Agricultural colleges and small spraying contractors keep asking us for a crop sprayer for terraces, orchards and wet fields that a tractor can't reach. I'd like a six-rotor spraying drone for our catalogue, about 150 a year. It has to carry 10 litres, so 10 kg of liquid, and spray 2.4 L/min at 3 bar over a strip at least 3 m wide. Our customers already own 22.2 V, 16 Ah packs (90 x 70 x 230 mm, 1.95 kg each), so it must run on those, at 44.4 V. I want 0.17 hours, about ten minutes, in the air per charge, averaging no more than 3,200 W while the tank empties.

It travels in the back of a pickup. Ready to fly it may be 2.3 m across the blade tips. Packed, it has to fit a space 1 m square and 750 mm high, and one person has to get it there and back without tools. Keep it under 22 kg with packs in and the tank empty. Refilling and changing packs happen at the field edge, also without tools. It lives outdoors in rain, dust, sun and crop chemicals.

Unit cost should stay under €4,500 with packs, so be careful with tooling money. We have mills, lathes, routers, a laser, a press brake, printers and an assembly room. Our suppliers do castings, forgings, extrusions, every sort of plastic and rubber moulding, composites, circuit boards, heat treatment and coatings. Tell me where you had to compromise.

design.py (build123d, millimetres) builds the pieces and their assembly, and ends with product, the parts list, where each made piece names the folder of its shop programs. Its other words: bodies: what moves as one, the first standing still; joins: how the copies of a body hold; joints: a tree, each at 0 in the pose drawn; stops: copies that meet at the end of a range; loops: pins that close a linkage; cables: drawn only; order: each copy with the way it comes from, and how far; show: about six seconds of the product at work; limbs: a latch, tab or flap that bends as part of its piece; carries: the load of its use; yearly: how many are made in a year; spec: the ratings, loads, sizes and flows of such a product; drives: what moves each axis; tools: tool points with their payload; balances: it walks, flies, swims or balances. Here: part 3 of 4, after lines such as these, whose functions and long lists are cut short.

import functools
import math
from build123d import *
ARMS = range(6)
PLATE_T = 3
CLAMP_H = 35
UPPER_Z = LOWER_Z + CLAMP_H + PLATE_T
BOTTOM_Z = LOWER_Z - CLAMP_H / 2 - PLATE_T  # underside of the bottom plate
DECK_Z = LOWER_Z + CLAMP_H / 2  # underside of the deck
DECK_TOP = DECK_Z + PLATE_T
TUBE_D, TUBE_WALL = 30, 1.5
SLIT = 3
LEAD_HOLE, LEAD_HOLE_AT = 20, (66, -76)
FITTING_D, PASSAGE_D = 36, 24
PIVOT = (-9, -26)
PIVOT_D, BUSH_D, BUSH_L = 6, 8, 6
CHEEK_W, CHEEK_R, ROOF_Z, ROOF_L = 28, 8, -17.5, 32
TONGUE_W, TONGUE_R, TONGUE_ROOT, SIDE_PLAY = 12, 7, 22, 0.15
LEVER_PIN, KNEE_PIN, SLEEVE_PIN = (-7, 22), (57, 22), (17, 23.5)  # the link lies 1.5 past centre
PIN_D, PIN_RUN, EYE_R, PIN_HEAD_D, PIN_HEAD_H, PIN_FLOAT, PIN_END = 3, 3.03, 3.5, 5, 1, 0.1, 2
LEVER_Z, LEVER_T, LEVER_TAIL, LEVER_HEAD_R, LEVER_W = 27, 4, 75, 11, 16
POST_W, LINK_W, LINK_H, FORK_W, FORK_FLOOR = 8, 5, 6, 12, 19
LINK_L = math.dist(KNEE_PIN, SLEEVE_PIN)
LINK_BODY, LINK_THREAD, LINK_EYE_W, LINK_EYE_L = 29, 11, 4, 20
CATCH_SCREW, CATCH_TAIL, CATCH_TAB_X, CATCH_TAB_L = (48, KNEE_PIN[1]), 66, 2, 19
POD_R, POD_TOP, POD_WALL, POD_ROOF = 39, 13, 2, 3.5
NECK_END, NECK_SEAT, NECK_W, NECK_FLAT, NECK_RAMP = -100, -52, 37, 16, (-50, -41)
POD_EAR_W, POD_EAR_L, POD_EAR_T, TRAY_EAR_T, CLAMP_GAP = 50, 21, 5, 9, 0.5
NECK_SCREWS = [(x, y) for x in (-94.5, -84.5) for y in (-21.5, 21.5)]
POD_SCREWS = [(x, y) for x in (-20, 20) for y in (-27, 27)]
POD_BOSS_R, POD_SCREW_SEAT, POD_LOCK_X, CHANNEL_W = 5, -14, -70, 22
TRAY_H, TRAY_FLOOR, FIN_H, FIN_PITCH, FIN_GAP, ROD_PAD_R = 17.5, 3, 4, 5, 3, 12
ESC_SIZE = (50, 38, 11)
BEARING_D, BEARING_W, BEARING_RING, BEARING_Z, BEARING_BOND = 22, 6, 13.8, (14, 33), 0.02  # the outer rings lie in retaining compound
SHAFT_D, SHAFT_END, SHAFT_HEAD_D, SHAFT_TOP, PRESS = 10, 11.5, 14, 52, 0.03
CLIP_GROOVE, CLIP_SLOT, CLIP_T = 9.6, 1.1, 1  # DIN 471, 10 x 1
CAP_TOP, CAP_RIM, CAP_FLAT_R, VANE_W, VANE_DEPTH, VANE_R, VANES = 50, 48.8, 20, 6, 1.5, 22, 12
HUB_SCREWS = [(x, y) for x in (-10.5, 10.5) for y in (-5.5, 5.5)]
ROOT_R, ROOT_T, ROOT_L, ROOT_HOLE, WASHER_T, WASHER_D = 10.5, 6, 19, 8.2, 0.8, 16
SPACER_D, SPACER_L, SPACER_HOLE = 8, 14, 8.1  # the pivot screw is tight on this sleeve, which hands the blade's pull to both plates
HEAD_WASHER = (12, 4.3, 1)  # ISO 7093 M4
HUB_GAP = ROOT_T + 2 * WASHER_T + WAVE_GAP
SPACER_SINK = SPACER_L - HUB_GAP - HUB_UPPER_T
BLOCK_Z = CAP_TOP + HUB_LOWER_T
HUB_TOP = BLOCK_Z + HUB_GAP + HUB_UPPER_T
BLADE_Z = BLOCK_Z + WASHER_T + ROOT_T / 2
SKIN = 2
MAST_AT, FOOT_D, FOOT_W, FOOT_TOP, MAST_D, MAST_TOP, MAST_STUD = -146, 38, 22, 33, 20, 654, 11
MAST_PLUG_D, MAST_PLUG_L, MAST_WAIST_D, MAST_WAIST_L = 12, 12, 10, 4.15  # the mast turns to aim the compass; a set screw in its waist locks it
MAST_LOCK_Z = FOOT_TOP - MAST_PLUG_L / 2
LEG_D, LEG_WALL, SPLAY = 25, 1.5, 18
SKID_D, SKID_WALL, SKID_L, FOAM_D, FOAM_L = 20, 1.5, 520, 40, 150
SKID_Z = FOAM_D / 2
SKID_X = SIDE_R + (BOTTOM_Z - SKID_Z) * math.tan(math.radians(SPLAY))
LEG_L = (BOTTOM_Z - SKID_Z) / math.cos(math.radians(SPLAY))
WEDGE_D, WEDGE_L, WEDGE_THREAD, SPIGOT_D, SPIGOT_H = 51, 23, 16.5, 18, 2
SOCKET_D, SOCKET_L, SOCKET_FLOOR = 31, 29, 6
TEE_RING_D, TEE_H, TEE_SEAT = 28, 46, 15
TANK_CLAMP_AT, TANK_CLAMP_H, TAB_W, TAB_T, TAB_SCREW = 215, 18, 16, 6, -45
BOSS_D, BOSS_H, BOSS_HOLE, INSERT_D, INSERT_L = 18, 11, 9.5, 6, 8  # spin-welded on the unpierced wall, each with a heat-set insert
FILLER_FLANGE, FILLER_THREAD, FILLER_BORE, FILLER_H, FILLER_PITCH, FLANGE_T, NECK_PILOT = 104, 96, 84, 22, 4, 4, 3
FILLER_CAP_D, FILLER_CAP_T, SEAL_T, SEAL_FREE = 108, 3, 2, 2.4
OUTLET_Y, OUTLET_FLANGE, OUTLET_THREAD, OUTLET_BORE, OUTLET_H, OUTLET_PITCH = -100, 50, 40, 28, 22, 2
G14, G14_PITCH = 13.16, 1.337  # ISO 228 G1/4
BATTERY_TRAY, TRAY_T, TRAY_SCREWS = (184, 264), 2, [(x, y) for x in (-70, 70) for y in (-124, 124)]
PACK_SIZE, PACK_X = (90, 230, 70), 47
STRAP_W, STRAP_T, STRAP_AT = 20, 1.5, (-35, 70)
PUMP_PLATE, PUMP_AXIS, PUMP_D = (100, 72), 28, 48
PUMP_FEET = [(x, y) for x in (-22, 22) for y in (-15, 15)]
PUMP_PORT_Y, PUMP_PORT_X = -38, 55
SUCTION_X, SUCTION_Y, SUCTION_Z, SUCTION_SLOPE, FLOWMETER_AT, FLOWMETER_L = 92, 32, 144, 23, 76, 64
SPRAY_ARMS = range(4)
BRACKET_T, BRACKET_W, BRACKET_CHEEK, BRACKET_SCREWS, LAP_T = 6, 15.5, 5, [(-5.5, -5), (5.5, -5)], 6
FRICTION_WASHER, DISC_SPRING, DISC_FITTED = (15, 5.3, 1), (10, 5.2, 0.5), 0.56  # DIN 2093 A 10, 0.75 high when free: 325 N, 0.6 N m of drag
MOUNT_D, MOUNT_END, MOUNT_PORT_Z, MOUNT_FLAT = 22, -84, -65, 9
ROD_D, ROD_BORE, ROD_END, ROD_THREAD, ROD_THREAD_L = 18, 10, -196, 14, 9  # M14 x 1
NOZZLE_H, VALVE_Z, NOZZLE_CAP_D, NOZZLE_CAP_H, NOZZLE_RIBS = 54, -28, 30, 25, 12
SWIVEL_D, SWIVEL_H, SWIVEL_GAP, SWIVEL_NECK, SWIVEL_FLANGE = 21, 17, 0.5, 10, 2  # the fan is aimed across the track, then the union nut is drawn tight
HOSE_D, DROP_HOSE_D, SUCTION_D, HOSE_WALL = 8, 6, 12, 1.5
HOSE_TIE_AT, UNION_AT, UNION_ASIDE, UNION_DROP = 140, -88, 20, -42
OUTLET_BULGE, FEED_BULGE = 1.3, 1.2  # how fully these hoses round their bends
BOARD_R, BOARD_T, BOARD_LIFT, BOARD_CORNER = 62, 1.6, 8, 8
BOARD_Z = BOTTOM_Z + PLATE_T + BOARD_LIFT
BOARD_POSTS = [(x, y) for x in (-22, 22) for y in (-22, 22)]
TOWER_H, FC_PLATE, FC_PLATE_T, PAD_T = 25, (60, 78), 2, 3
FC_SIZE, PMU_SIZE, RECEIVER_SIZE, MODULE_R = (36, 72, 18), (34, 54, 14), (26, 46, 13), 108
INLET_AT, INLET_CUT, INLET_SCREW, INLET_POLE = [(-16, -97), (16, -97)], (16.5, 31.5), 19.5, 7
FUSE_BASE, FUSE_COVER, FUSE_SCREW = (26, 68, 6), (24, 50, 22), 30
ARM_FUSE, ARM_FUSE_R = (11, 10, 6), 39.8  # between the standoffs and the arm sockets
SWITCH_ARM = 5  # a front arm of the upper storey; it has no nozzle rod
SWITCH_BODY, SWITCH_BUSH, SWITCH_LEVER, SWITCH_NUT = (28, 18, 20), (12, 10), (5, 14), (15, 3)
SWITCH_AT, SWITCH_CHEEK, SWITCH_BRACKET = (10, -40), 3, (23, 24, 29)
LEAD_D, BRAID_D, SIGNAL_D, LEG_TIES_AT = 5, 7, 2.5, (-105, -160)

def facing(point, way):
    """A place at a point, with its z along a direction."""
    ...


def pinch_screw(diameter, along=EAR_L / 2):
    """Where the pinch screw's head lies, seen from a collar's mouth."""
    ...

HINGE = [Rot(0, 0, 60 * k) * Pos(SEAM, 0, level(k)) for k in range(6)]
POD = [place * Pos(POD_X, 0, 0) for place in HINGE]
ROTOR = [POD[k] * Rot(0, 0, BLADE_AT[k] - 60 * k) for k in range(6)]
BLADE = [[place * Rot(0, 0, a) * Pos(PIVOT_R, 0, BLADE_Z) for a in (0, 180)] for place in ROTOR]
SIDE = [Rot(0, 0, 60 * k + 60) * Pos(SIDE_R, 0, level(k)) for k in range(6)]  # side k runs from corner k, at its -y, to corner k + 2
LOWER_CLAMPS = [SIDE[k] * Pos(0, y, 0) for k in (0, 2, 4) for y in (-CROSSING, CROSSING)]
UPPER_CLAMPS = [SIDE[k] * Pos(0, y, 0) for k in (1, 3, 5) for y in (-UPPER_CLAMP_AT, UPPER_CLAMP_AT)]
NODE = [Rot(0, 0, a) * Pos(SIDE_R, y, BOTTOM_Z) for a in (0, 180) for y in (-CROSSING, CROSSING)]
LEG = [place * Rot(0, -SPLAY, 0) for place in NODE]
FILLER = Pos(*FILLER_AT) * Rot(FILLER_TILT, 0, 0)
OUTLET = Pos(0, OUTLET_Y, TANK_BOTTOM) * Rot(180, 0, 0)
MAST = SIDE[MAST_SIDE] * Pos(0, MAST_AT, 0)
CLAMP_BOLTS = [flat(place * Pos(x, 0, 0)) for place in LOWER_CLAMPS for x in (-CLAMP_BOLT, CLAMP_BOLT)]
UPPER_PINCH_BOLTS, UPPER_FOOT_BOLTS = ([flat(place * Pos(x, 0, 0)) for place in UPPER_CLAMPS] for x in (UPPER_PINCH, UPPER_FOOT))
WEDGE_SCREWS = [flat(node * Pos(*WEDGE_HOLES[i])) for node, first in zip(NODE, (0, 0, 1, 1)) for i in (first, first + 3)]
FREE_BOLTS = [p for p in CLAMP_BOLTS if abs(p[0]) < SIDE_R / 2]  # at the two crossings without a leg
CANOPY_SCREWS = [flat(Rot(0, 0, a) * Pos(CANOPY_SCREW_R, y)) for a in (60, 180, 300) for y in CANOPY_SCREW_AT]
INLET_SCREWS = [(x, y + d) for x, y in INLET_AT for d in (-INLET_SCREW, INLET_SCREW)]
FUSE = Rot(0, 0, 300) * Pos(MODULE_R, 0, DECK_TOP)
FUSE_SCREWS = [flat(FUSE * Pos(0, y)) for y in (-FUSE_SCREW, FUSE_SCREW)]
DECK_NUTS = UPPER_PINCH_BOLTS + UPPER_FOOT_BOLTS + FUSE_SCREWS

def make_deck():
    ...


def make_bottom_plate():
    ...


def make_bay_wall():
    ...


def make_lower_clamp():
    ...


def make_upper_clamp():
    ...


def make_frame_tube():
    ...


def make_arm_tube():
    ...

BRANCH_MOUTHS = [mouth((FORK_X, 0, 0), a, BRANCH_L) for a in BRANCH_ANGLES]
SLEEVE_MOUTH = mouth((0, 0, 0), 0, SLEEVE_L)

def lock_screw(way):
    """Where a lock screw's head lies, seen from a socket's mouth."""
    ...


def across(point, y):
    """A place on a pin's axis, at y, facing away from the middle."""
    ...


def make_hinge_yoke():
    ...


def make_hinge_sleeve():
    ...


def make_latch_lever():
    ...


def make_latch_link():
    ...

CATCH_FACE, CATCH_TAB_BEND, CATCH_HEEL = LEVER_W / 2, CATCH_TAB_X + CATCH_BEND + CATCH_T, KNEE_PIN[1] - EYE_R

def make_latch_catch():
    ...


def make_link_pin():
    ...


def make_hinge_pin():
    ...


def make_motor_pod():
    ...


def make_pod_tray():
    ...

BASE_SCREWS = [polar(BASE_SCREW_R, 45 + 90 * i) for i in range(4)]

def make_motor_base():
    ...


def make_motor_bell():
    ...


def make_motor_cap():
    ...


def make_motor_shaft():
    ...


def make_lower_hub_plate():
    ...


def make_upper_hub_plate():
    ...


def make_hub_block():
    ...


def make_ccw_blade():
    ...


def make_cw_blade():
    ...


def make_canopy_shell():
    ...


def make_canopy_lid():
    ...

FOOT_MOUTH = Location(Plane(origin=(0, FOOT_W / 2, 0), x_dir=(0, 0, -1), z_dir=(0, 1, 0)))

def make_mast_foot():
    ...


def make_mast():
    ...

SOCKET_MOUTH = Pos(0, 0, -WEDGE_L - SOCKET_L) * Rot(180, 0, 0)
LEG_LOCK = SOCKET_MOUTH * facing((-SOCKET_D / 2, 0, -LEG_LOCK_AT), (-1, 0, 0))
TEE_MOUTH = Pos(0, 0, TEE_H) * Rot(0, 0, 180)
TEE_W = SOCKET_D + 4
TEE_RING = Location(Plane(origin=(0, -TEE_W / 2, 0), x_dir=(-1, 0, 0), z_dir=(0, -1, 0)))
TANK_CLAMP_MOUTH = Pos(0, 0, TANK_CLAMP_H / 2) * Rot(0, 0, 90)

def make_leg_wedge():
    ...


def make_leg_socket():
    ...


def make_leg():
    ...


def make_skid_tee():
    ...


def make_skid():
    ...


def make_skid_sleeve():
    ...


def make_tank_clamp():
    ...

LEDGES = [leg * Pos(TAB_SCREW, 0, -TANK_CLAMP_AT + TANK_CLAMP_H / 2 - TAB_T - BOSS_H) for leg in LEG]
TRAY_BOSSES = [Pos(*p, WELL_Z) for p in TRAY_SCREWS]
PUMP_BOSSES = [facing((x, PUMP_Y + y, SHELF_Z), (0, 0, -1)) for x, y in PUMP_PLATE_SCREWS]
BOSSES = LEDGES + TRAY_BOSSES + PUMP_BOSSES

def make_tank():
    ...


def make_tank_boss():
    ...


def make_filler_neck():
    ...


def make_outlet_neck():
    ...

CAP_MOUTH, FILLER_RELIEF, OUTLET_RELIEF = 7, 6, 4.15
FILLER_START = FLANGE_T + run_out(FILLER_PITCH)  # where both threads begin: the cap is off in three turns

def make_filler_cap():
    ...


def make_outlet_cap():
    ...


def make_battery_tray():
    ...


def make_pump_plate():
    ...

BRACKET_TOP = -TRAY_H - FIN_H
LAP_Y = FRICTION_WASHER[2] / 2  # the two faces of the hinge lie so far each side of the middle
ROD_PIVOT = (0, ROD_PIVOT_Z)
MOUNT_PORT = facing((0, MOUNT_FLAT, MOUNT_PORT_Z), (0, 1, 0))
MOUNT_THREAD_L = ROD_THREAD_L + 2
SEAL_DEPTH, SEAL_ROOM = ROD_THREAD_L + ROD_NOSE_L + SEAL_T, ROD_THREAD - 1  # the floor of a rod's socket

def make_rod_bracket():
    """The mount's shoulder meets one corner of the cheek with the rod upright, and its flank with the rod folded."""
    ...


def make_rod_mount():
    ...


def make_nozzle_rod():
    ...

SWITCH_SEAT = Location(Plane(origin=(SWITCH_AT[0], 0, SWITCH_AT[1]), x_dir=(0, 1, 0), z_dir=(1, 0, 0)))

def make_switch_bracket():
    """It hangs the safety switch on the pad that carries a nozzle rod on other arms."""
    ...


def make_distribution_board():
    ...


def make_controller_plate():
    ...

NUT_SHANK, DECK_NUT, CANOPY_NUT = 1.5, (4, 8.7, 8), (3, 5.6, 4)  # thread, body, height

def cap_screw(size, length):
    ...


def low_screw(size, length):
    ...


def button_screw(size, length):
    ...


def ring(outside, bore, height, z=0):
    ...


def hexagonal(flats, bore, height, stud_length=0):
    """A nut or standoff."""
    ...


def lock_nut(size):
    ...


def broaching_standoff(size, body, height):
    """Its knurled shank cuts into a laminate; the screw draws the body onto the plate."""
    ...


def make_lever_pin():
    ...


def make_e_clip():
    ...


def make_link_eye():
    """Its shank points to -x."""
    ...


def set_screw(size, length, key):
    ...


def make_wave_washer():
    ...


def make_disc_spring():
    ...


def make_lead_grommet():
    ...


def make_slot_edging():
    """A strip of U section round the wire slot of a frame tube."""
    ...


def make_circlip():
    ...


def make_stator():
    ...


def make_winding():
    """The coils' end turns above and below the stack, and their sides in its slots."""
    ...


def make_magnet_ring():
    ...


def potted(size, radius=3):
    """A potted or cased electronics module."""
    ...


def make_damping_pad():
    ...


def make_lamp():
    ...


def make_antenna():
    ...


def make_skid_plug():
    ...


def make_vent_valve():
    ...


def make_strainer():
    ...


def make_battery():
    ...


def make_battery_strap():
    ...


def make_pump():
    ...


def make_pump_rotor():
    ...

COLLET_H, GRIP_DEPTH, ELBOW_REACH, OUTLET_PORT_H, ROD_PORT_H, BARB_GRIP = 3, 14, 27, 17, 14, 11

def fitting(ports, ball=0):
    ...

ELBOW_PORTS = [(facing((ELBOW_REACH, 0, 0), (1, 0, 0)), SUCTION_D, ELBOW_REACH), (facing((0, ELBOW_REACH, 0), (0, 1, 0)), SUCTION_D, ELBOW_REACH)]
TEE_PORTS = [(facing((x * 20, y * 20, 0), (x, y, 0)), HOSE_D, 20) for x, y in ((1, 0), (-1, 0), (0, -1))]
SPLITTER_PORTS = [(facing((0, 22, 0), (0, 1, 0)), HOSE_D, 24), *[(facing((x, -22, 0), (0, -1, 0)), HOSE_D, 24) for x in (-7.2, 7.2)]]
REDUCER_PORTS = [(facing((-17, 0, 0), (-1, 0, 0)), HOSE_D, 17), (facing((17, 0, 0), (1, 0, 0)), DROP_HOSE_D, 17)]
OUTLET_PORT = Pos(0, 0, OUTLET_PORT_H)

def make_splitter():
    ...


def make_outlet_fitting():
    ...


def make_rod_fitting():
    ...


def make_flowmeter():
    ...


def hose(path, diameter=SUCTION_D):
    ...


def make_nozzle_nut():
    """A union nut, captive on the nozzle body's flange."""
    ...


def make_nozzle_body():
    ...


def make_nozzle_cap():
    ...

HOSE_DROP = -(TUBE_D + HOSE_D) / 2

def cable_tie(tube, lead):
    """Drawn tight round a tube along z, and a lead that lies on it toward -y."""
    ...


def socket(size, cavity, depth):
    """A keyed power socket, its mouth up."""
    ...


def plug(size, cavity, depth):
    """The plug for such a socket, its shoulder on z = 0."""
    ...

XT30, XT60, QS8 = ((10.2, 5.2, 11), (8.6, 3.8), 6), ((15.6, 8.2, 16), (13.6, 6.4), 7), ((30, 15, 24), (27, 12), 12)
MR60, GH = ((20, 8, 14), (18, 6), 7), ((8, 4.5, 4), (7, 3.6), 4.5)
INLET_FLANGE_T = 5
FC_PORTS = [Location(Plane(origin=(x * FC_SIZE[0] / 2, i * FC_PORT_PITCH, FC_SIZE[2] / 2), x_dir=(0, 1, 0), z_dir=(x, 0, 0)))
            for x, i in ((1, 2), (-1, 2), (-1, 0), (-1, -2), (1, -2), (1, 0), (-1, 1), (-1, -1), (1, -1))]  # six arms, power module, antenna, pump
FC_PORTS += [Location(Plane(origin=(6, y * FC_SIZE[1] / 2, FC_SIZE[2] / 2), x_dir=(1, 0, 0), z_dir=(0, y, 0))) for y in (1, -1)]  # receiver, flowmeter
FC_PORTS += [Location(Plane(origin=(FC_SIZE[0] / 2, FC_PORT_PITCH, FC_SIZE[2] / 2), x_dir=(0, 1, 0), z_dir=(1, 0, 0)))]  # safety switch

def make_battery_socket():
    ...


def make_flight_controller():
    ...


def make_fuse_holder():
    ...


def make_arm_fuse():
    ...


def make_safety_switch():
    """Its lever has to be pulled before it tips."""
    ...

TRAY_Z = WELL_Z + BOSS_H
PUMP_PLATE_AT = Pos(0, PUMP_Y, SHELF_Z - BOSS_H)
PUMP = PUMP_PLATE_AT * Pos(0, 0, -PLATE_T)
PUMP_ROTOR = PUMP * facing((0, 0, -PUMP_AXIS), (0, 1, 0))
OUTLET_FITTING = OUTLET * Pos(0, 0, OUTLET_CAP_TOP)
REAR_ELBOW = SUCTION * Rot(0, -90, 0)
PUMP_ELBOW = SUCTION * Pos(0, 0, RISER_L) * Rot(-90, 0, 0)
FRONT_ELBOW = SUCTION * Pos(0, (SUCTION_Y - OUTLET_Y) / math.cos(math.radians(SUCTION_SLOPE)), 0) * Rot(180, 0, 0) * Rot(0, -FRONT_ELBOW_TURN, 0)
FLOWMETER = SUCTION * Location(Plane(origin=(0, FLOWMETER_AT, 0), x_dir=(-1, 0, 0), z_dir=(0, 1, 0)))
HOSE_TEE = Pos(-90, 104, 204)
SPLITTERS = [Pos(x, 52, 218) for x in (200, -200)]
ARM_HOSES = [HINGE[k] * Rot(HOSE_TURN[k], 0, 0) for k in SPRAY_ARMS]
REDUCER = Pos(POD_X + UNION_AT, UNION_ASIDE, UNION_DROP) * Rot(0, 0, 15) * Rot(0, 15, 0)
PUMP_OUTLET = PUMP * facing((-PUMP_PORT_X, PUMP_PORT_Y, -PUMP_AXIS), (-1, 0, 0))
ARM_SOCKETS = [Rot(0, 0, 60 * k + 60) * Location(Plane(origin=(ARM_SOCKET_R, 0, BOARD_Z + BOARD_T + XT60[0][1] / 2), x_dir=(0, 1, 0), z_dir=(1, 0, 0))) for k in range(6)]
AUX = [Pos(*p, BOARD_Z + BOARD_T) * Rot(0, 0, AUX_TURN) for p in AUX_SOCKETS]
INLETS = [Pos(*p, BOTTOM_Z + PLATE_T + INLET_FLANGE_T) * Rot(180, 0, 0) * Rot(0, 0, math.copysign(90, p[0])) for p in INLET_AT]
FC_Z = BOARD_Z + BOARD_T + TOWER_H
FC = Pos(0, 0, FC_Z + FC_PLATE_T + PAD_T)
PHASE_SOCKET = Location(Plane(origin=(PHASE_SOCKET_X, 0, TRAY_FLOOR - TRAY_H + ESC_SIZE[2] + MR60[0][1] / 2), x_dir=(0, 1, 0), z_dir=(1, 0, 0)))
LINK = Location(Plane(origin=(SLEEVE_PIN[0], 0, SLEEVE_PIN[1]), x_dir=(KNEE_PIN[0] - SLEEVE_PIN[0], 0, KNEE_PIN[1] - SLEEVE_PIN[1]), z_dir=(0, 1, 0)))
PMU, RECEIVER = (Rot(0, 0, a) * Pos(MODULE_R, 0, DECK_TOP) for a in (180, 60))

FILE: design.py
SKIDS = [Pos(x, 0, SKID_Z) for x in (SKID_X, -SKID_X)]
SKID_ENDS = [skid * facing((0, way * SKID_L / 2, 0), (0, way, 0)) for skid in SKIDS for way in (-1, 1)]
TEES = [leg * Pos(0, 0, -LEG_L) for leg in LEG]
TANK_CLAMPS = [leg * Pos(0, 0, -TANK_CLAMP_AT) for leg in LEG]
ANTENNA = MAST * Pos(0, 0, MAST_TOP - UPPER_Z)
FLIP = Rot(180, 0, 0)


def point(place, *xyz):
    return (place * Pos(*xyz or (0, 0, 0))).position


def way(place, *xyz):
    return point(place, *xyz or (0, 0, 1)) - place.position


def hose_run(diameter, start, end, *through, bulge=1):
    """A hose from one port to another, by way of points and headings."""
    a, b = (point(port, 0, 0, COLLET_H + 1) for port in (start, end))
    headings = [way(start), *[Vector(heading).normalized() for _, heading in through], -way(end)]
    bend = Edge.make_spline([a, *[Vector(p) for p, _ in through], b], [heading * bulge for heading in headings], scale=False)
    return hose(Wire([Edge.make_line(point(start, 0, 0, -GRIP_DEPTH), a), bend, Edge.make_line(b, point(end, 0, 0, -GRIP_DEPTH))]), diameter)


def make_outlet_hose():
    return hose_run(SUCTION_D, OUTLET_FITTING * OUTLET_PORT, FRONT_ELBOW * ELBOW_PORTS[0][0], bulge=OUTLET_BULGE)


def make_meter_hose():
    return hose(Edge.make_line(point(FLOWMETER, 0, 0, FLOWMETER_L / 2 - BARB_GRIP), point(FRONT_ELBOW * ELBOW_PORTS[1][0], 0, 0, -GRIP_DEPTH)))


def make_pump_hose():
    return hose(Edge.make_line(point(FLOWMETER, 0, 0, BARB_GRIP - FLOWMETER_L / 2), point(REAR_ELBOW * ELBOW_PORTS[1][0], 0, 0, -GRIP_DEPTH)))


def make_riser_hose():
    return hose(Edge.make_line(point(REAR_ELBOW * ELBOW_PORTS[0][0], 0, 0, -GRIP_DEPTH), point(PUMP_ELBOW * ELBOW_PORTS[1][0], 0, 0, -GRIP_DEPTH)))


def make_inlet_hose():
    return hose(Edge.make_line(point(PUMP, PUMP_PORT_X - 14, PUMP_PORT_Y, -PUMP_AXIS), point(PUMP_ELBOW * ELBOW_PORTS[0][0], 0, 0, -GRIP_DEPTH)))


def make_delivery_hose():
    return hose_run(HOSE_D, PUMP_OUTLET, HOSE_TEE * TEE_PORTS[2][0], ((-82, 16, 204), (-1, 1, 0)))


def make_right_feed_hose():
    return hose_run(HOSE_D, HOSE_TEE * TEE_PORTS[0][0], SPLITTERS[0] * SPLITTER_PORTS[1][0], ((10, 118, 204), (1, 0, 0)), ((118, 66, 204), (0.3, -1, 0)), ((160, -6, 210), (1, -0.1, 0.2)), bulge=FEED_BULGE)


def make_left_feed_hose():
    return hose_run(HOSE_D, HOSE_TEE * TEE_PORTS[1][0], SPLITTERS[1] * SPLITTER_PORTS[2][0], ((-144, 68, 204), (0.2, -1, 0)), ((-134, 28, 204), (0.1, -1, 0)), ((-163, -6, 210), (-1, 0, 0.2)), bulge=FEED_BULGE)


def make_arm_hose():
    """The run that is tied to the arm; the loop across the hinge is among the cables."""
    return hose_run(HOSE_D, facing((HOSE_TIE_AT, 0, HOSE_DROP), (1, 0, 0)), REDUCER * REDUCER_PORTS[0][0])


def clip_place(pin, grip):
    """An E-clip's place on a latch pin, open toward the arm's tip."""
    return Location(Plane(origin=(pin[0], -grip / 2 - PIN_FLOAT, pin[1]), x_dir=(1, 0, 0), z_dir=(0, -1, 0)))


# Each copy's place, by the name of its piece
AT = {
    "Bottom plate": [Pos(0, 0, BOTTOM_Z)],
    "Deck": [Pos(0, 0, DECK_Z)],
    "Bay wall": [Pos(0, 0, BOTTOM_Z + PLATE_T)],
    "Lower clamp": LOWER_CLAMPS,
    "Upper clamp": UPPER_CLAMPS,
    "Frame tube": SIDE,
    "Clamp bolt": [Pos(*p, DECK_TOP) for p in CLAMP_BOLTS],
    "Clamp nut": [Pos(*p, BOTTOM_Z) * FLIP for p in FREE_BOLTS],
    "Upper clamp bolt": [Pos(*p, DECK_TOP + CLAMP_H) for p in UPPER_PINCH_BOLTS],
    "Clamp foot bolt": [Pos(*p, UPPER_Z - SLIT / 2) for p in UPPER_FOOT_BOLTS],
    "Deck nut": [Pos(*p, DECK_Z) * FLIP for p in DECK_NUTS],
    "Slot edging": SIDE,
    "Lead grommet": [Pos(*LEAD_HOLE_AT, BOTTOM_Z)],
    "Lead tie": [LEG[0] * Pos(0, 0, z) * Rot(0, 180, 0) for z in LEG_TIES_AT],
    "Hinge yoke": HINGE,
    "Yoke pinch screw": [h * m * pinch_screw(FITTING_D) for h in HINGE for m in BRANCH_MOUTHS],
    "Yoke lock screw": [h * m * lock_screw(w) for h in HINGE for m, w in zip(BRANCH_MOUTHS, (-1, 1))],
    "Hinge sleeve": HINGE,
    "Sleeve pinch screw": [h * SLEEVE_MOUTH * pinch_screw(FITTING_D) for h in HINGE],
    "Sleeve lock screw": [h * SLEEVE_MOUTH * lock_screw(w) for h in HINGE for w in (-1, 1)],
    "Hinge bush": [h * across(PIVOT, y) * FLIP for h in HINGE for y in (-TONGUE_W / 2, TONGUE_W / 2)],
    "Hinge pin": [h * facing((PIVOT[0], 0, PIVOT[1]), (0, 1, 0)) for h in HINGE],
    "Hinge pin screw, thread lock": [h * across(PIVOT, y) for h in HINGE for y in (-CHEEK_W / 2, CHEEK_W / 2)],
    "Latch lever": HINGE,
    "Latch link": [h * LINK for h in HINGE],
    "Link eye": [h * LINK * Pos(LINK_L, 0, 0) for h in HINGE],
    "Latch catch": HINGE,
    "Catch screw, thread lock": [h * across(CATCH_SCREW, CATCH_FACE) for h in HINGE],
    "Lever pin": [h * across(p, LEVER_W / 2) for h in HINGE for p in (LEVER_PIN, KNEE_PIN)],
    "Lever pin clip": [h * clip_place(p, LEVER_W) for h in HINGE for p in (LEVER_PIN, KNEE_PIN)],
    "Link pin": [h * across(SLEEVE_PIN, FORK_W / 2) for h in HINGE],
    "Link pin clip": [h * clip_place(SLEEVE_PIN, FORK_W) for h in HINGE],
    "Arm tube": HINGE,
    "Motor pod": POD,
    "Pod tray": POD,
    "Pod screw": [p * Pos(*s, POD_SCREW_SEAT) * FLIP for p in POD for s in POD_SCREWS],
    "Neck screw": [p * Pos(*s, POD_EAR_T) for p in POD for s in NECK_SCREWS],
    "Pod lock screw": [p * Pos(POD_LOCK_X, 0, NECK_W / 2) for p in POD],
    "Speed controller": [p * Pos(0, 0, TRAY_FLOOR - TRAY_H) for p in POD],
    "Phase socket": [p * PHASE_SOCKET for p in POD],
    "Phase plug": [p * PHASE_SOCKET * Pos(0, 0, MR60[0][2]) for p in POD],
    "Position lamp": POD,
    "Motor base": POD,
    "Motor screw, thread lock": [p * Pos(*s, POD_TOP - POD_ROOF) * FLIP for p in POD for s in BASE_SCREWS],
    "Stator": POD,
    "Stator winding": POD,
    "Bearing outer ring": [p * Pos(0, 0, z) for p in POD for z in BEARING_Z],
    "Bearing inner ring": [p * Pos(0, 0, z) for p in POD for z in BEARING_Z],
    "Bearing spacer": [r * Pos(0, 0, BEARING_Z[0] + BEARING_W) for r in ROTOR],
    "Motor shaft": ROTOR,
    "Shaft circlip": [r * Pos(0, 0, BEARING_Z[0] - CLIP_T - 0.05) for r in ROTOR],
    "Shaft shim": [r * Pos(0, 0, BEARING_Z[1] + BEARING_W) for r in ROTOR],
    "Motor bell": ROTOR,
    "Magnet ring": ROTOR,
    "Motor cap": ROTOR,
    "Lower hub plate": [r * Pos(0, 0, CAP_TOP) for r in ROTOR],
    "Hub block": [r * Pos(0, 0, BLOCK_Z) for r in ROTOR],
    "Upper hub plate": [r * Pos(0, 0, BLOCK_Z + HUB_GAP) for r in ROTOR],
    "Hub screw, thread lock": [r * Pos(*s, HUB_TOP) for r in ROTOR for s in HUB_SCREWS],
    "Propeller blade CCW": [b for k in (0, 2, 4) for b in BLADE[k]],
    "Propeller blade CW": [b for k in (1, 3, 5) for b in BLADE[k]],
    "Pivot washer": [b * Pos(0, 0, z) for pair in BLADE for b in pair for z in (-ROOT_T / 2 - WASHER_T, ROOT_T / 2)],
    "Pivot wave washer": [b * Pos(0, 0, ROOT_T / 2 + WASHER_T) for pair in BLADE for b in pair],
    "Pivot sleeve": [b * Pos(0, 0, BLOCK_Z - SPACER_SINK - BLADE_Z) for pair in BLADE for b in pair],
    "Pivot head washer": [b * Pos(0, 0, HUB_TOP - BLADE_Z) for pair in BLADE for b in pair],
    "Pivot screw, thread lock": [b * Pos(0, 0, HUB_TOP - BLADE_Z + HEAD_WASHER[2]) for pair in BLADE for b in pair],
    "Canopy shell": [Pos()],
    "Canopy lid": [Pos()],
    "Canopy screw": [Pos(*p, DECK_TOP + SKIN) for p in CANOPY_SCREWS],
    "Canopy nut": [Pos(*p, DECK_Z) * FLIP for p in CANOPY_SCREWS],
    "Mast foot": [MAST],

    "Mast pinch screw": [MAST * FOOT_MOUTH * pinch_screw(FOOT_D, FOOT_W / 2)],
    "Mast": [MAST],
    "Mast set screw": [MAST * facing((MAST_WAIST_D / 2 + 6, 0, MAST_LOCK_Z), (1, 0, 0))],
    "Antenna": [ANTENNA],
    "Leg wedge": NODE,
    "Wedge screw": [Pos(*p, BOTTOM_Z + PLATE_T) for p in WEDGE_SCREWS],
    "Leg socket": LEG,
    "Socket screw": [leg * Pos(0, 0, -WEDGE_L - SOCKET_FLOOR) * FLIP for leg in LEG],
    "Socket pinch screw": [leg * SOCKET_MOUTH * pinch_screw(SOCKET_D) for leg in LEG],
    "Socket lock screw": [leg * LEG_LOCK for leg in LEG],
    "Leg": LEG,
    "Tank clamp": TANK_CLAMPS,
    "Tank clamp pinch screw": [c * TANK_CLAMP_MOUTH * pinch_screw(SOCKET_D, TANK_CLAMP_H / 2) for c in TANK_CLAMPS],
    "Skid tee": TEES,
    "Tee pinch screw": [t * p for t in TEES for p in (TEE_MOUTH * pinch_screw(SOCKET_D), TEE_RING * pinch_screw(TEE_RING_D, TEE_W / 2))],
    "Skid": SKIDS,
    "Skid sleeve": SKID_ENDS,
    "Skid plug": SKID_ENDS,
    "Tank": [Pos()],
    "Tank boss": BOSSES,
    "Tank insert": [p * Pos(0, 0, BOSS_H) for p in BOSSES],
    "Tank screw": [p * Pos(0, 0, BOSS_H + TAB_T) for p in LEDGES],
    "Filler neck": [FILLER],
    "Filler seal": [FILLER * Pos(0, 0, FILLER_H)],
    "Filler cap": [FILLER],
    "Vent valve": [FILLER * Pos(0, 0, FILLER_H + SEAL_T)],
    "Outlet neck": [OUTLET],
    "Strainer": [OUTLET * Pos(0, 0, OUTLET_H)],
    "Outlet seal": [OUTLET * Pos(0, 0, OUTLET_H)],
    "Outlet cap": [OUTLET],
    "Outlet fitting": [OUTLET_FITTING],
    "Union elbow": [FRONT_ELBOW, REAR_ELBOW, PUMP_ELBOW],
    "Outlet hose": [Pos()],
    "Meter hose": [Pos()],
    "Pump hose": [Pos()],
    "Riser hose": [Pos()],
    "Inlet hose": [Pos()],
    "Flowmeter": [FLOWMETER],
    "Pump plate": [PUMP_PLATE_AT],
    "Pump plate screw": [p * Pos(0, 0, BOSS_H + PLATE_T) for p in PUMP_BOSSES],
    "Pump": [PUMP],
    "Pump rotor": [PUMP_ROTOR],
    "Pump screw": [PUMP_PLATE_AT * Pos(*p) for p in PUMP_FEET],
    "Hose tee": [HOSE_TEE],
    "Hose splitter": SPLITTERS,
    "Delivery hose": [Pos()],
    "Right feed hose": [Pos()],
    "Left feed hose": [Pos()],
    "Arm hose": ARM_HOSES,
    "Hose reducer": [place * REDUCER for place in ARM_HOSES],
    "Hose tie": [place * Location(Plane(origin=(HOSE_TIE_AT, 0, 0), x_dir=(0, 1, 0), z_dir=(1, 0, 0))) for place in ARM_HOSES],
    "Rod bracket": [POD[k] for k in SPRAY_ARMS],
    "Bracket screw": [POD[k] * Pos(*p, BRACKET_TOP - BRACKET_T) * FLIP for k in SPRAY_ARMS for p in BRACKET_SCREWS],
    "Rod pivot screw": [POD[k] * across(ROD_PIVOT, -LAP_Y - LAP_T) for k in SPRAY_ARMS],
    "Rod friction washer": [POD[k] * across(ROD_PIVOT, LAP_Y) * FLIP for k in SPRAY_ARMS],
    "Rod disc spring": [POD[k] * across(ROD_PIVOT, LAP_Y + BRACKET_CHEEK) for k in SPRAY_ARMS],
    "Rod pivot nut": [POD[k] * across(ROD_PIVOT, LAP_Y + BRACKET_CHEEK + DISC_FITTED) for k in SPRAY_ARMS],
    "Rod mount": [POD[k] for k in SPRAY_ARMS],
    "Rod fitting": [POD[k] * MOUNT_PORT for k in SPRAY_ARMS],
    "Nozzle rod": [POD[k] for k in SPRAY_ARMS],
    "Rod seal": [POD[k] * place for k in SPRAY_ARMS for place in (Pos(0, 0, MOUNT_END + SEAL_DEPTH) * FLIP, Pos(0, 0, ROD_END - SEAL_DEPTH))],
    "Nozzle nut": [POD[k] * Pos(0, 0, ROD_END) for k in SPRAY_ARMS],
    "Nozzle body": [POD[k] * Pos(0, 0, ROD_END) for k in SPRAY_ARMS],
    "Nozzle cap": [POD[k] * Pos(0, 0, ROD_END - NOZZLE_H) for k in SPRAY_ARMS],
    "Switch bracket": [POD[SWITCH_ARM]],
    "Switch bracket screw": [POD[SWITCH_ARM] * Pos(*p, BRACKET_TOP - BRACKET_T) * FLIP for p in BRACKET_SCREWS],
    "Safety switch": [POD[SWITCH_ARM] * SWITCH_SEAT],
    "Switch nut": [POD[SWITCH_ARM] * SWITCH_SEAT * Pos(0, 0, SWITCH_CHEEK)],
    "Battery tray": [Pos(0, 0, TRAY_Z)],
    "Tray screw": [p * Pos(0, 0, BOSS_H + TRAY_T) for p in TRAY_BOSSES],
    "Battery": [Pos(x, 0, TRAY_Z + TRAY_T) for x in (-PACK_X, PACK_X)],
    "Battery strap": [Pos(x, y, TRAY_Z) for x in (-PACK_X, PACK_X) for y in STRAP_AT],
    "Battery socket": INLETS,
    "Battery plug": [p * Pos(0, 0, QS8[0][2]) for p in INLETS],
    "Battery socket screw": [Pos(*p, BOTTOM_Z) * FLIP for p in INLET_SCREWS],
    "Board standoff": [Pos(*p, BOTTOM_Z + PLATE_T) for p in BOARD_POSTS],
    "Standoff screw": [Pos(*p, BOTTOM_Z) * FLIP for p in BOARD_POSTS],
    "Distribution board": [Pos(0, 0, BOARD_Z)],
    "Arm socket": ARM_SOCKETS,
    "Arm plug": [p * Pos(0, 0, XT60[0][2]) for p in ARM_SOCKETS],
    "Arm fuse": [Rot(0, 0, 60 * k + 60) * Pos(ARM_FUSE_R, 0, BOARD_Z + BOARD_T) for k in ARMS],
    "Auxiliary socket": AUX,
    "Auxiliary plug": [p * Pos(0, 0, XT30[0][2]) for p in AUX],
    "Tower standoff": [Pos(*p, BOARD_Z + BOARD_T) for p in BOARD_POSTS],
    "Controller plate": [Pos(0, 0, FC_Z)],
    "Controller plate screw": [Pos(*p, FC_Z + FC_PLATE_T) for p in BOARD_POSTS],
    "Damping pad": [Pos(0, 0, FC_Z + FC_PLATE_T)],
    "Flight controller": [FC],
    "Signal plug": [FC * p for p in FC_PORTS],
    "Power module": [PMU],
    "Receiver": [RECEIVER],
    "Fuse holder": [FUSE],
    "Fuse holder screw": [Pos(*p, DECK_TOP + FUSE_BASE[2]) for p in FUSE_SCREWS],
}


def copies(name, piece):
    return [place * piece for place in AT[name]]


if __name__ == "__main__":
    assembly = Compound(children=[
        *copies("Bottom plate", make_bottom_plate()),  # Bottom plate
        *copies("Deck", make_deck()),  # Deck
        *copies("Bay wall", make_bay_wall()),  # Bay wall
        *copies("Lower clamp", make_lower_clamp()),  # Lower clamp
        *copies("Upper clamp", make_upper_clamp()),  # Upper clamp
        *copies("Frame tube", make_frame_tube()),  # Frame tube
        *copies("Clamp bolt", low_screw(4, 50)),  # Clamp bolt
        *copies("Clamp nut", lock_nut(4)),  # Clamp nut
        *copies("Upper clamp bolt", cap_screw(4, 45)),  # Upper clamp bolt
        *copies("Clamp foot bolt", cap_screw(4, 25)),  # Clamp foot bolt
        *copies("Deck nut", broaching_standoff(*DECK_NUT)),  # Deck nut
        *copies("Slot edging", make_slot_edging()),  # Slot edging
        *copies("Lead grommet", make_lead_grommet()),  # Lead grommet
        *copies("Lead tie", cable_tie(LEG_D, LEAD_D)),  # Lead tie
        *copies("Hinge yoke", make_hinge_yoke()),  # Hinge yoke
        *copies("Yoke pinch screw", cap_screw(3, 14)),  # Yoke pinch screw
        *copies("Yoke lock screw", button_screw(3, 5)),  # Yoke lock screw
        *copies("Hinge sleeve", make_hinge_sleeve()),  # Hinge sleeve
        *copies("Sleeve pinch screw", cap_screw(3, 14)),  # Sleeve pinch screw
        *copies("Sleeve lock screw", button_screw(3, 5)),  # Sleeve lock screw
        *copies("Hinge bush", ring(BUSH_D + PRESS, PIVOT_D + 0.02, BUSH_L)),  # Hinge bush
        *copies("Hinge pin", make_hinge_pin()),  # Hinge pin
        *copies("Hinge pin screw, thread lock", button_screw(4, 5)),  # Hinge pin screw, thread lock
        *copies("Latch lever", make_latch_lever()),  # Latch lever
        *copies("Latch link", make_latch_link()),  # Latch link
        *copies("Link eye", make_link_eye()),  # Link eye
        *copies("Latch catch", make_latch_catch()),  # Latch catch
        *copies("Catch screw, thread lock", button_screw(3, 5)),  # Catch screw, thread lock
        *copies("Lever pin", make_lever_pin()),  # Lever pin
        *copies("Lever pin clip", make_e_clip()),  # Lever pin clip
        *copies("Link pin", make_link_pin()),  # Link pin
        *copies("Link pin clip", make_e_clip()),  # Link pin clip
        *copies("Arm tube", make_arm_tube()),  # Arm tube
        *copies("Motor pod", make_motor_pod()),  # Motor pod
        *copies("Pod tray", make_pod_tray()),  # Pod tray
        *copies("Pod screw", cap_screw(3, 20)),  # Pod screw
        *copies("Neck screw", cap_screw(3, 14)),  # Neck screw
        *copies("Pod lock screw", button_screw(3, 5)),  # Pod lock screw
        *copies("Speed controller", potted(ESC_SIZE)),  # Speed controller
        *copies("Phase socket", socket(*MR60)),  # Phase socket
        *copies("Phase plug", plug((*MR60[0][:2], 7), *MR60[1:])),  # Phase plug
        *copies("Position lamp", make_lamp()),  # Position lamp
        *copies("Motor base", make_motor_base()),  # Motor base
        *copies("Motor screw, thread lock", cap_screw(4, 8)),  # Motor screw, thread lock
        *copies("Stator", make_stator()),  # Stator
        *copies("Stator winding", make_winding()),  # Stator winding
        *copies("Bearing outer ring", ring(BEARING_D, BEARING_RING + 0.1, BEARING_W)),  # Bearing outer ring
        *copies("Bearing inner ring", ring(BEARING_RING, SHAFT_D, BEARING_W)),  # Bearing inner ring
        *copies("Bearing spacer", ring(13, SHAFT_D + 0.2, BEARING_Z[1] - BEARING_Z[0] - BEARING_W)),  # Bearing spacer
        *copies("Motor shaft", make_motor_shaft()),  # Motor shaft
        *copies("Shaft circlip", make_circlip()),  # Shaft circlip
        *copies("Shaft shim", ring(13.5, SHAFT_D + 0.1, 0.9)),  # Shaft shim
        *copies("Motor bell", make_motor_bell()),  # Motor bell
        *copies("Magnet ring", make_magnet_ring()),  # Magnet ring
        *copies("Motor cap", make_motor_cap()),  # Motor cap
        *copies("Lower hub plate", make_lower_hub_plate()),  # Lower hub plate
        *copies("Hub block", make_hub_block()),  # Hub block
        *copies("Upper hub plate", make_upper_hub_plate()),  # Upper hub plate
        *copies("Hub screw, thread lock", button_screw(3, 30)),  # Hub screw, thread lock
        *copies("Propeller blade CCW", make_ccw_blade()),  # Propeller blade CCW
        *copies("Propeller blade CW", make_cw_blade()),  # Propeller blade CW
        *copies("Pivot washer", ring(WASHER_D, SPACER_D + 0.4, WASHER_T)),  # Pivot washer
        *copies("Pivot wave washer", make_wave_washer()),  # Pivot wave washer
        *copies("Pivot sleeve", ring(SPACER_D, 4.3, SPACER_L)),  # Pivot sleeve
        *copies("Pivot head washer", ring(*HEAD_WASHER)),  # Pivot head washer
        *copies("Pivot screw, thread lock", button_screw(4, 20)),  # Pivot screw, thread lock
        *copies("Canopy shell", make_canopy_shell()),  # Canopy shell
        *copies("Canopy lid", make_canopy_lid()),  # Canopy lid
        *copies("Canopy screw", button_screw(3, 8)),  # Canopy screw
        *copies("Canopy nut", broaching_standoff(*CANOPY_NUT)),  # Canopy nut
        *copies("Mast foot", make_mast_foot()),  # Mast foot
        *copies("Mast pinch screw", cap_screw(3, 14)),  # Mast pinch screw
        *copies("Mast", make_mast()),  # Mast
        *copies("Mast set screw", set_screw(4, 6, 2)),  # Mast set screw
        *copies("Antenna", make_antenna()),  # Antenna
        *copies("Leg wedge", make_leg_wedge()),  # Leg wedge
        *copies("Wedge screw", button_screw(4, 12)),  # Wedge screw
        *copies("Leg socket", make_leg_socket()),  # Leg socket
        *copies("Socket screw", cap_screw(8, 20)),  # Socket screw
        *copies("Socket pinch screw", cap_screw(3, 14)),  # Socket pinch screw
        *copies("Socket lock screw", button_screw(3, 5)),  # Socket lock screw
        *copies("Leg", make_leg()),  # Leg
        *copies("Tank clamp", make_tank_clamp()),  # Tank clamp
        *copies("Tank clamp pinch screw", cap_screw(3, 14)),  # Tank clamp pinch screw
        *copies("Skid tee", make_skid_tee()),  # Skid tee
        *copies("Tee pinch screw", cap_screw(3, 14)),  # Tee pinch screw
        *copies("Skid", make_skid()),  # Skid
        *copies("Skid sleeve", make_skid_sleeve()),  # Skid sleeve
        *copies("Skid plug", make_skid_plug()),  # Skid plug
        *copies("Tank", make_tank()),  # Tank
        *copies("Tank boss", make_tank_boss()),  # Tank boss
        *copies("Tank insert", ring(INSERT_D, 5, INSERT_L, -INSERT_L)),  # Tank insert
        *copies("Tank screw", button_screw(5, 14)),  # Tank screw
        *copies("Filler neck", make_filler_neck()),  # Filler neck
        *copies("Filler seal", ring(FILLER_THREAD + 0.6, FILLER_BORE, SEAL_FREE)),  # Filler seal
        *copies("Filler cap", make_filler_cap()),  # Filler cap
        *copies("Vent valve", make_vent_valve()),  # Vent valve
        *copies("Outlet neck", make_outlet_neck()),  # Outlet neck
        *copies("Strainer", make_strainer()),  # Strainer
        *copies("Outlet seal", ring(OUTLET_THREAD - 2, OUTLET_BORE - 4, SEAL_FREE)),  # Outlet seal
        *copies("Outlet cap", make_outlet_cap()),  # Outlet cap
        *copies("Outlet fitting", make_outlet_fitting()),  # Outlet fitting
        *copies("Union elbow", fitting(ELBOW_PORTS, SUCTION_D + 8)),  # Union elbow
        *copies("Outlet hose", make_outlet_hose()),  # Outlet hose
        *copies("Meter hose", make_meter_hose()),  # Meter hose
        *copies("Pump hose", make_pump_hose()),  # Pump hose
        *copies("Riser hose", make_riser_hose()),  # Riser hose
        *copies("Inlet hose", make_inlet_hose()),  # Inlet hose
        *copies("Flowmeter", make_flowmeter()),  # Flowmeter
        *copies("Pump plate", make_pump_plate()),  # Pump plate
        *copies("Pump plate screw", button_screw(5, 10)),  # Pump plate screw
        *copies("Pump", make_pump()),  # Pump
        *copies("Pump rotor", make_pump_rotor()),  # Pump rotor
        *copies("Pump screw", button_screw(4, 10)),  # Pump screw
        *copies("Hose tee", fitting(TEE_PORTS, HOSE_D + 8)),  # Hose tee
        *copies("Hose splitter", make_splitter()),  # Hose splitter
        *copies("Delivery hose", make_delivery_hose()),  # Delivery hose
        *copies("Right feed hose", make_right_feed_hose()),  # Right feed hose
        *copies("Left feed hose", make_left_feed_hose()),  # Left feed hose
        *copies("Arm hose", make_arm_hose()),  # Arm hose
        *copies("Hose reducer", fitting(REDUCER_PORTS)),  # Hose reducer
        *copies("Hose tie", cable_tie(TUBE_D, HOSE_D)),  # Hose tie
        *copies("Rod bracket", make_rod_bracket()),  # Rod bracket
        *copies("Bracket screw", button_screw(3, 12)),  # Bracket screw
        *copies("Rod pivot screw", button_screw(5, 20)),  # Rod pivot screw
        *copies("Rod friction washer", ring(*FRICTION_WASHER)),  # Rod friction washer
        *copies("Rod disc spring", make_disc_spring()),  # Rod disc spring
        *copies("Rod pivot nut", lock_nut(5)),  # Rod pivot nut
        *copies("Rod mount", make_rod_mount()),  # Rod mount
        *copies("Rod fitting", make_rod_fitting()),  # Rod fitting
        *copies("Nozzle rod", make_nozzle_rod()),  # Nozzle rod
        *copies("Rod seal", ring(SEAL_ROOM - 0.2, ROD_BORE - 1, SEAL_FREE)),  # Rod seal
        *copies("Nozzle nut", make_nozzle_nut()),  # Nozzle nut
        *copies("Nozzle body", make_nozzle_body()),  # Nozzle body
        *copies("Nozzle cap", make_nozzle_cap()),  # Nozzle cap
        *copies("Switch bracket", make_switch_bracket()),  # Switch bracket
        *copies("Switch bracket screw", button_screw(3, 12)),  # Switch bracket screw
        *copies("Safety switch", make_safety_switch()),  # Safety switch
        *copies("Switch nut", hexagonal(SWITCH_NUT[0], SWITCH_BUSH[0], SWITCH_NUT[1])),  # Switch nut
        *copies("Battery tray", make_battery_tray()),  # Battery tray
        *copies("Tray screw", button_screw(5, 10)),  # Tray screw
        *copies("Battery", make_battery()),  # Battery
        *copies("Battery strap", make_battery_strap()),  # Battery strap
        *copies("Battery socket", make_battery_socket()),  # Battery socket
        *copies("Battery plug", plug(*QS8)),  # Battery plug
        *copies("Battery socket screw", button_screw(3, 8)),  # Battery socket screw
        *copies("Board standoff", hexagonal(5.5, 3, BOARD_LIFT)),  # Board standoff
        *copies("Standoff screw", button_screw(3, 6)),  # Standoff screw
        *copies("Distribution board", make_distribution_board()),  # Distribution board
        *copies("Arm socket", socket(*XT60)),  # Arm socket
        *copies("Arm plug", plug((*XT60[0][:2], 9), *XT60[1:])),  # Arm plug
        *copies("Arm fuse", make_arm_fuse()),  # Arm fuse
        *copies("Auxiliary socket", socket(*XT30)),  # Auxiliary socket
        *copies("Auxiliary plug", plug((*XT30[0][:2], 6), *XT30[1:])),  # Auxiliary plug
        *copies("Tower standoff", hexagonal(5.5, 3, TOWER_H, 6)),  # Tower standoff
        *copies("Controller plate", make_controller_plate()),  # Controller plate
        *copies("Controller plate screw", button_screw(3, 8)),  # Controller plate screw
        *copies("Damping pad", make_damping_pad()),  # Damping pad
        *copies("Flight controller", make_flight_controller()),  # Flight controller
        *copies("Signal plug", plug(*GH)),  # Signal plug
        *copies("Power module", potted(PMU_SIZE)),  # Power module
        *copies("Receiver", potted(RECEIVER_SIZE)),  # Receiver
        *copies("Fuse holder", make_fuse_holder()),  # Fuse holder
        *copies("Fuse holder screw", button_screw(4, 16)),  # Fuse holder screw
    ])

# ---------------------------------------------------------------- product

LAMINATE, ALUMINIUM, STRONG = "phenolic laminate", "aluminium 6061-T6", "aluminium 7075-T6"
BLACK, SILVER, CARBON = "#17181a anodised aluminium", "#c9ccd1 anodised aluminium", "#1b1b1e plastic"


def thread(male, size, pitch, start, end):
    return {"male": male, "d": size, "pitch": pitch, "from": start, "to": end}


def along_z(male, size, pitch, start, end, x=0, y=0):
    return thread(male, size, pitch, [x, y, start], [x, y, end])


def made(name, material, finish, **more):
    return {name: {"folder": name.lower().replace(" ", "_"), "material": material, "finish": finish, **more}}


def bought(name, what, material, finish, grams, **more):
    return {name: {"bought": what, "material": material, "finish": finish, "grams": grams, **more}}


def hoses(diameter, grams_per_mm, lengths):
    size = f"{diameter} x {diameter - 2 * HOSE_WALL:g}"
    return {name: {"bought": f"polyurethane hose {size}, {length} long", "material": "TPU", "finish": YELLOW, "grams": round(length * grams_per_mm), "tube": diameter, "flexible": True} for name, length in lengths.items()}


def standard(size, *names, finish="stainless steel"):
    return {name: {"bought": size, "finish": finish} for name in names}


MOTOR = "frameless brushless outrunner motor 6215, 150 KV, 44.4 V, 24 slots 28 poles, sensorless"
PUMP_UNIT = "diaphragm pump with brushless motor 44.4 V 60 W, 5 L/min, 5 bar, with driver and check valves"
NOZZLE = "spray nozzle with M14 x 1 union nut, diaphragm anti-drip valve, quarter-turn cap and 110-015 flat fan tip"
STRAIGHT, UNION, TEE = "push-in fitting G1/4, 12 mm hose, straight, 10 bar", "push-in union elbow, 12 mm hose, 10 bar", "push-in union tee, 8 mm hose, 10 bar"
SPLITTER, REDUCING = "push-in Y union, 8 mm hose, 10 bar", "push-in reducing union, 8 to 6 mm hose, 10 bar"
TIE = "cable tie 3.6 x 140, UV-stabilised nylon, 180 N"
SWITCH = "sealed toggle switch with locking lever, M12 x 1 bush and nut"
YELLOW = "#e0a92a plastic"

PIECES = {
    **made("Bottom plate", LAMINATE, CARBON),
    **made("Deck", LAMINATE, CARBON),
    **made("Controller plate", LAMINATE, CARBON),
    **made("Battery tray", LAMINATE, CARBON),
    **made("Pump plate", LAMINATE, CARBON),
    **made("Bay wall", "ABS", "black plastic"),
    **made("Lower clamp", ALUMINIUM, BLACK),
    **made("Upper clamp", ALUMINIUM, BLACK),
    **made("Hinge yoke", STRONG, SILVER),
    **made("Hinge sleeve", STRONG, SILVER),
    **made("Hinge pin", "stainless steel 420", "stainless steel"),
    **made("Latch lever", STRONG, BLACK),
    **made("Latch link", STRONG, SILVER),
    **made("Latch catch", "stainless spring steel 301", "stainless steel", flexible=True),
    **made("Link pin", "stainless steel 420", "stainless steel"),
    **made("Motor pod", ALUMINIUM, BLACK),
    **made("Pod tray", ALUMINIUM, BLACK),
    **made("Motor base", ALUMINIUM, BLACK),
    **made("Motor bell", ALUMINIUM, BLACK),
    **made("Motor cap", ALUMINIUM, BLACK),
    **made("Motor shaft", "stainless steel 420", "stainless steel"),
    **made("Lower hub plate", STRONG, BLACK),
    **made("Upper hub plate", STRONG, BLACK),
    **made("Hub block", ALUMINIUM, SILVER),
    **made("Propeller blade CCW", "PA6-GF30", "#6d6f78 plastic"),
    **made("Propeller blade CW", "PA6-GF30", "#6d6f78 plastic"),
    **made("Canopy shell", "ASA", "#141416 plastic"),
    **made("Canopy lid", "ASA", "white plastic"),
    **made("Mast foot", ALUMINIUM, BLACK),
    **made("Mast", ALUMINIUM, BLACK, threads=[along_z(True, 8, 1.25, MAST_TOP - UPPER_Z + 2.5, MAST_TOP - UPPER_Z + MAST_STUD)]),
    **made("Leg wedge", ALUMINIUM, BLACK),
    **made("Leg socket", ALUMINIUM, SILVER),
    **made("Tank clamp", ALUMINIUM, SILVER),
    **made("Skid tee", ALUMINIUM, "#55565b anodised aluminium"),
    **made("Skid", ALUMINIUM, BLACK),
    **made("Skid sleeve", "foam", "#3a3a3e foam"),
    **made("Tank", "HDPE", "#f1ebe2 plastic"),
    **made("Tank boss", "HDPE", "#f1ebe2 plastic"),
    **made("Filler neck", "HDPE", "#f1ebe2 plastic", threads=[along_z(True, FILLER_THREAD, FILLER_PITCH, FILLER_START, FILLER_H)]),
    **made("Filler cap", "PP", "black plastic", threads=[along_z(False, FILLER_THREAD, FILLER_PITCH, FILLER_START, FILLER_H + SEAL_T - FILLER_RELIEF)]),
    **made("Outlet neck", "HDPE", "#f1ebe2 plastic", threads=[along_z(True, OUTLET_THREAD, OUTLET_PITCH, FLANGE_T + 4, OUTLET_H)]),
    **made("Outlet cap", "PP", "#f1ebe2 plastic", threads=[along_z(False, OUTLET_THREAD, OUTLET_PITCH, CAP_MOUTH, OUTLET_H + SEAL_T - OUTLET_RELIEF)]),
    **made("Rod bracket", ALUMINIUM, BLACK),
    **made("Switch bracket", ALUMINIUM, BLACK),
    **made("Rod mount", ALUMINIUM, BLACK, threads=[along_z(False, ROD_THREAD, 1, MOUNT_END, MOUNT_END + MOUNT_THREAD_L)]),
    **made("Nozzle rod", ALUMINIUM, BLACK, threads=[along_z(True, ROD_THREAD, 1, MOUNT_END + 2, MOUNT_END + ROD_THREAD_L), along_z(True, ROD_THREAD, 1, ROD_END - 2, ROD_END - ROD_THREAD_L)]),
    **made("Distribution board", "FR4", "black plastic"),
    # The tube maker grinds, cuts, slots and drills these three to drawing.
    **bought("Frame tube", "roll-wrapped carbon fibre tube 30 x 27 x 415, outside ground to h9, cut and drilled", "carbon fibre", CARBON, 85),
    **bought("Arm tube", "roll-wrapped carbon fibre tube 30 x 27 x 359, outside ground to h9, cut and drilled", "carbon fibre", CARBON, 75),
    **bought("Leg", "roll-wrapped carbon fibre tube 25 x 22 x 465, outside ground to h9, cut and drilled", "carbon fibre", CARBON, 80),
    # Every screw and stud that goes into metal gets thread lock; those that are named for it depend on it.
    **bought("Clamp bolt", "low-head socket screw DIN 7984 M4 x 50", "stainless steel", "stainless steel", 5, threads=[along_z(True, 4, 0.7, -30, -50)]),  # clears the upper tubes
    **standard("ISO4762 M4x45", "Upper clamp bolt"),
    **standard("ISO4762 M4x25", "Clamp foot bolt"),
    **standard("ISO4762 M4x8", "Motor screw, thread lock"),
    **standard("ISO4762 M8x20", "Socket screw"),
    **standard("ISO4762 M3x14", "Yoke pinch screw", "Sleeve pinch screw", "Neck screw", "Mast pinch screw", "Socket pinch screw", "Tank clamp pinch screw", "Tee pinch screw"),
    **standard("ISO4762 M3x20", "Pod screw"),
    **standard("ISO7380 M3x5", "Yoke lock screw", "Sleeve lock screw", "Pod lock screw", "Socket lock screw", "Catch screw, thread lock"),
    **standard("ISO7380 M3x6", "Standoff screw"),
    **standard("ISO7380 M3x8", "Battery socket screw", "Controller plate screw"),
    **standard("ISO7380 M3x8", "Canopy screw", finish="blackened stainless steel"),
    **standard("ISO7380 M3x30", "Hub screw, thread lock", finish="blackened stainless steel"),
    **standard("ISO7380 M4x5", "Hinge pin screw, thread lock"),
    **standard("ISO7380 M4x10", "Pump screw"),
    **standard("ISO7380 M4x12", "Wedge screw"),
    **standard("ISO7380 M4x16", "Fuse holder screw"),
    **standard("ISO7380 M4x20", "Pivot screw, thread lock"),
    **standard("ISO7380 M3x12", "Bracket screw", "Switch bracket screw", finish="blackened stainless steel"),
    **standard("ISO7380 M5x10", "Tray screw", "Pump plate screw"),
    **standard("ISO7380 M5x14", "Tank screw"),
    **standard("ISO7380 M5x20", "Rod pivot screw", finish="blackened stainless steel"),
    **standard("ISO4026 M4x6", "Mast set screw"),
    **standard("ISO7040 M5", "Rod pivot nut", finish="blackened stainless steel"),
    **standard("ISO10511 M4", "Clamp nut"),
    **standard("DIN6799 2.3", "Lever pin clip", "Link pin clip"),
    **standard("INSERT M5x8", "Tank insert", finish="brass"),
    **standard("BEARING 6900", "Bearing outer ring", "Bearing inner ring"),  # stainless, sealed on both sides, clearance C3
    **bought("Deck nut", "knurled broaching standoff for laminates KFSE-M4-8", "stainless steel", "stainless steel", 3.2, threads=[along_z(False, 4, 0.7, -NUT_SHANK, DECK_NUT[2])]),
    **bought("Canopy nut", "knurled broaching standoff for laminates KFSE-M3-4", "stainless steel", "stainless steel", 0.6, threads=[along_z(False, 3, 0.5, -NUT_SHANK, CANOPY_NUT[2])]),
    **bought("Slot edging", "edge grommet strip for 1.5 mm walls, 104 long", "rubber EPDM", "black rubber", 0.7, flexible=True),
    **bought("Lead grommet", "push-in grommet with a barbed lip, for a 20 mm hole, bore 15, 3 mm panel", "rubber EPDM", "black rubber", 1.6, flexible=True),
    **bought("Lever pin", "hardened headed hinge pin 3 g6 x 18, with a groove for a DIN 6799 clip", "hardened stainless steel 420", "stainless steel", 1.1),
    **bought("Link eye", "eye bolt M3 x 20, eye 3 H9, DIN 444 pattern", "stainless steel", "stainless steel", 1.6, threads=[thread(True, 3, 0.5, [-5, 0, 0], [-LINK_EYE_L, 0, 0])]),
    **bought("Hinge bush", "plain bronze bush 6 x 8 x 6", "phosphor bronze", "bronze", 1.1),
    **bought("Shaft circlip", "shaft circlip DIN 471 10 x 1, groove 9.6 x 1.1", "stainless spring steel", "stainless steel", 0.43),
    **bought("Shaft shim", "bearing shim ring 10 x 13.5 x 0.9", "stainless steel", "stainless steel", 0.45),
    **bought("Bearing spacer", "bearing spacer tube 10.2 x 13 x 13", "aluminium", "aluminium", 1.8),
    **bought("Stator", MOTOR, "electrical steel", "dark grey steel", 115),
    **bought("Stator winding", MOTOR, "copper", "copper", 55),
    **bought("Magnet ring", MOTOR, "steel and NdFeB", "nickel", 62),
    **bought("Speed controller", "potted field-oriented speed controller 12S 80 A, with 12 V lamp output", "potted circuit board", "black plastic", 45),
    **bought("Position lamp", "LED position lamp 12 V 1 W, green, sealed", "PC", "#35e08a plastic", 5),
    **bought("Pivot washer", "plastic washer M8, 8.4 x 16 x 0.8, thin, nylon", "PA6", "black plastic", 0.13),
    **bought("Pivot wave washer", "wave spring washer 8 x 14 x 0.15, for 8 mm shaft, 25 N", "stainless spring steel", "stainless steel", 0.12, flexible=True),
    **bought("Pivot sleeve", "spacer tube 8 x 4.3 x 14", "stainless steel", "stainless steel", 4),
    **bought("Pivot head washer", "large washer ISO7093 M4, 12 x 1", "stainless steel", "blackened stainless steel", 0.78),
    **bought("Antenna", "GNSS antenna with receiver and compass, 5 V, M8 foot", "ASA", "white plastic", 48, threads=[along_z(False, 8, 1.25, 0, MAST_STUD + 2)]),
    **bought("Skid plug", "ribbed rubber end plug for 20 x 1.5 tube, head 36", "rubber EPDM", "black rubber", 5),
    **bought("Vent valve", "umbrella check valve 12 mm, barbed stem for a 3 mm hole, opens at 5 mbar", "rubber FKM", "black rubber", 0.25),
    **bought("Rod seal", "flat sealing ring 9 x 12.8 x 2.4", "rubber EPDM", "black rubber", 0.2),
    **bought("Filler seal", "flat sealing ring 84 x 96.6 x 2.4", "rubber EPDM", "black rubber", 4),
    **bought("Outlet seal", "flat sealing ring 24 x 38 x 2.4", "rubber EPDM", "black rubber", 2),
    **bought("Strainer", "suction strainer 50 mesh, 30.7 mm rim", "PP", "white plastic", 5),
    **bought("Outlet fitting", STRAIGHT, "PBT", "black plastic", 18, threads=[along_z(True, G14, G14_PITCH, 0, -7)]),
    **bought("Union elbow", UNION, "PBT", "black plastic", 16),
    **bought("Hose tee", TEE, "PBT", "black plastic", 11),
    **bought("Hose splitter", SPLITTER, "PBT", "black plastic", 12),
    **bought("Hose reducer", REDUCING, "PBT", "black plastic", 6),
    **hoses(SUCTION_D, 0.06, {"Outlet hose": 127, "Meter hose": 33, "Pump hose": 42, "Riser hose": 39, "Inlet hose": 38}),
    **hoses(HOSE_D, 0.037, {"Delivery hose": 128, "Right feed hose": 386, "Left feed hose": 231, "Arm hose": 204}),
    **bought("Flowmeter", "turbine flowmeter 0.2 to 6 L/min, 5 V pulse output", "POM", "white plastic", 28),
    **bought("Pump", PUMP_UNIT, "PA6-GF30", "black plastic", 270, threads=[along_z(False, 4, 0.7, 0, -8, *p) for p in PUMP_FEET]),
    **bought("Pump rotor", PUMP_UNIT, "stainless steel 430", "stainless steel", 70),
    **bought("Hose tie", TIE, "PA6", "black plastic", 0.7, flexible=True),
    **bought("Lead tie", TIE, "PA6", "black plastic", 0.7, flexible=True),
    **bought("Rod friction washer", "large plastic washer M5, 5.3 x 15 x 1, nylon", "PA6", "black plastic", 0.18),
    **bought("Rod disc spring", "disc spring DIN 2093 A, 10 x 5.2 x 0.5, 325 N", "stainless spring steel", "stainless steel", 0.22),
    **bought("Rod fitting", "push-in fitting M6, 6 mm hose, straight, 10 bar", "PBT", "black plastic", 5, threads=[along_z(True, 6, 1, 0, -5)]),
    **bought("Nozzle nut", NOZZLE, "PA6-GF30", "black plastic", 5, threads=[along_z(False, ROD_THREAD, 1, -SWIVEL_GAP, -MOUNT_THREAD_L)]),
    **bought("Nozzle body", NOZZLE, "PA6-GF30", "black plastic", 25),
    **bought("Nozzle cap", NOZZLE, "POM", "#1fa877 plastic", 8),
    **bought("Battery", "lithium polymer battery pack 6S 22.2 V 16 Ah 355 Wh, with balancer, protection and thermistor", "lithium polymer", "#5b5d72 plastic", 1950),
    **bought("Battery strap", "hook-and-loop battery strap 20 x 400", "fabric", "black fabric", 8, flexible=True),
    **bought("Battery socket", "QS8-S panel socket, 110 A, 300 A for seconds", "PA6", "black plastic", 26, threads=[along_z(False, 3, 0.5, INLET_FLANGE_T, 0, x) for x in (-INLET_SCREW, INLET_SCREW)]),
    **bought("Battery plug", "QS8-S anti-spark plug, 110 A, 300 A for seconds", "PA6", "black plastic", 22),
    **bought("Fuse holder", "MIDI fuse holder with snap-on cover and bolt-down fuse 175 A 70 V", "PA6-GF30", "black plastic", 48),
    **bought("Board standoff", "hexagon standoff M3 x 8, female-female", "aluminium", "aluminium", 0.5, threads=[along_z(False, 3, 0.5, 0, BOARD_LIFT)]),
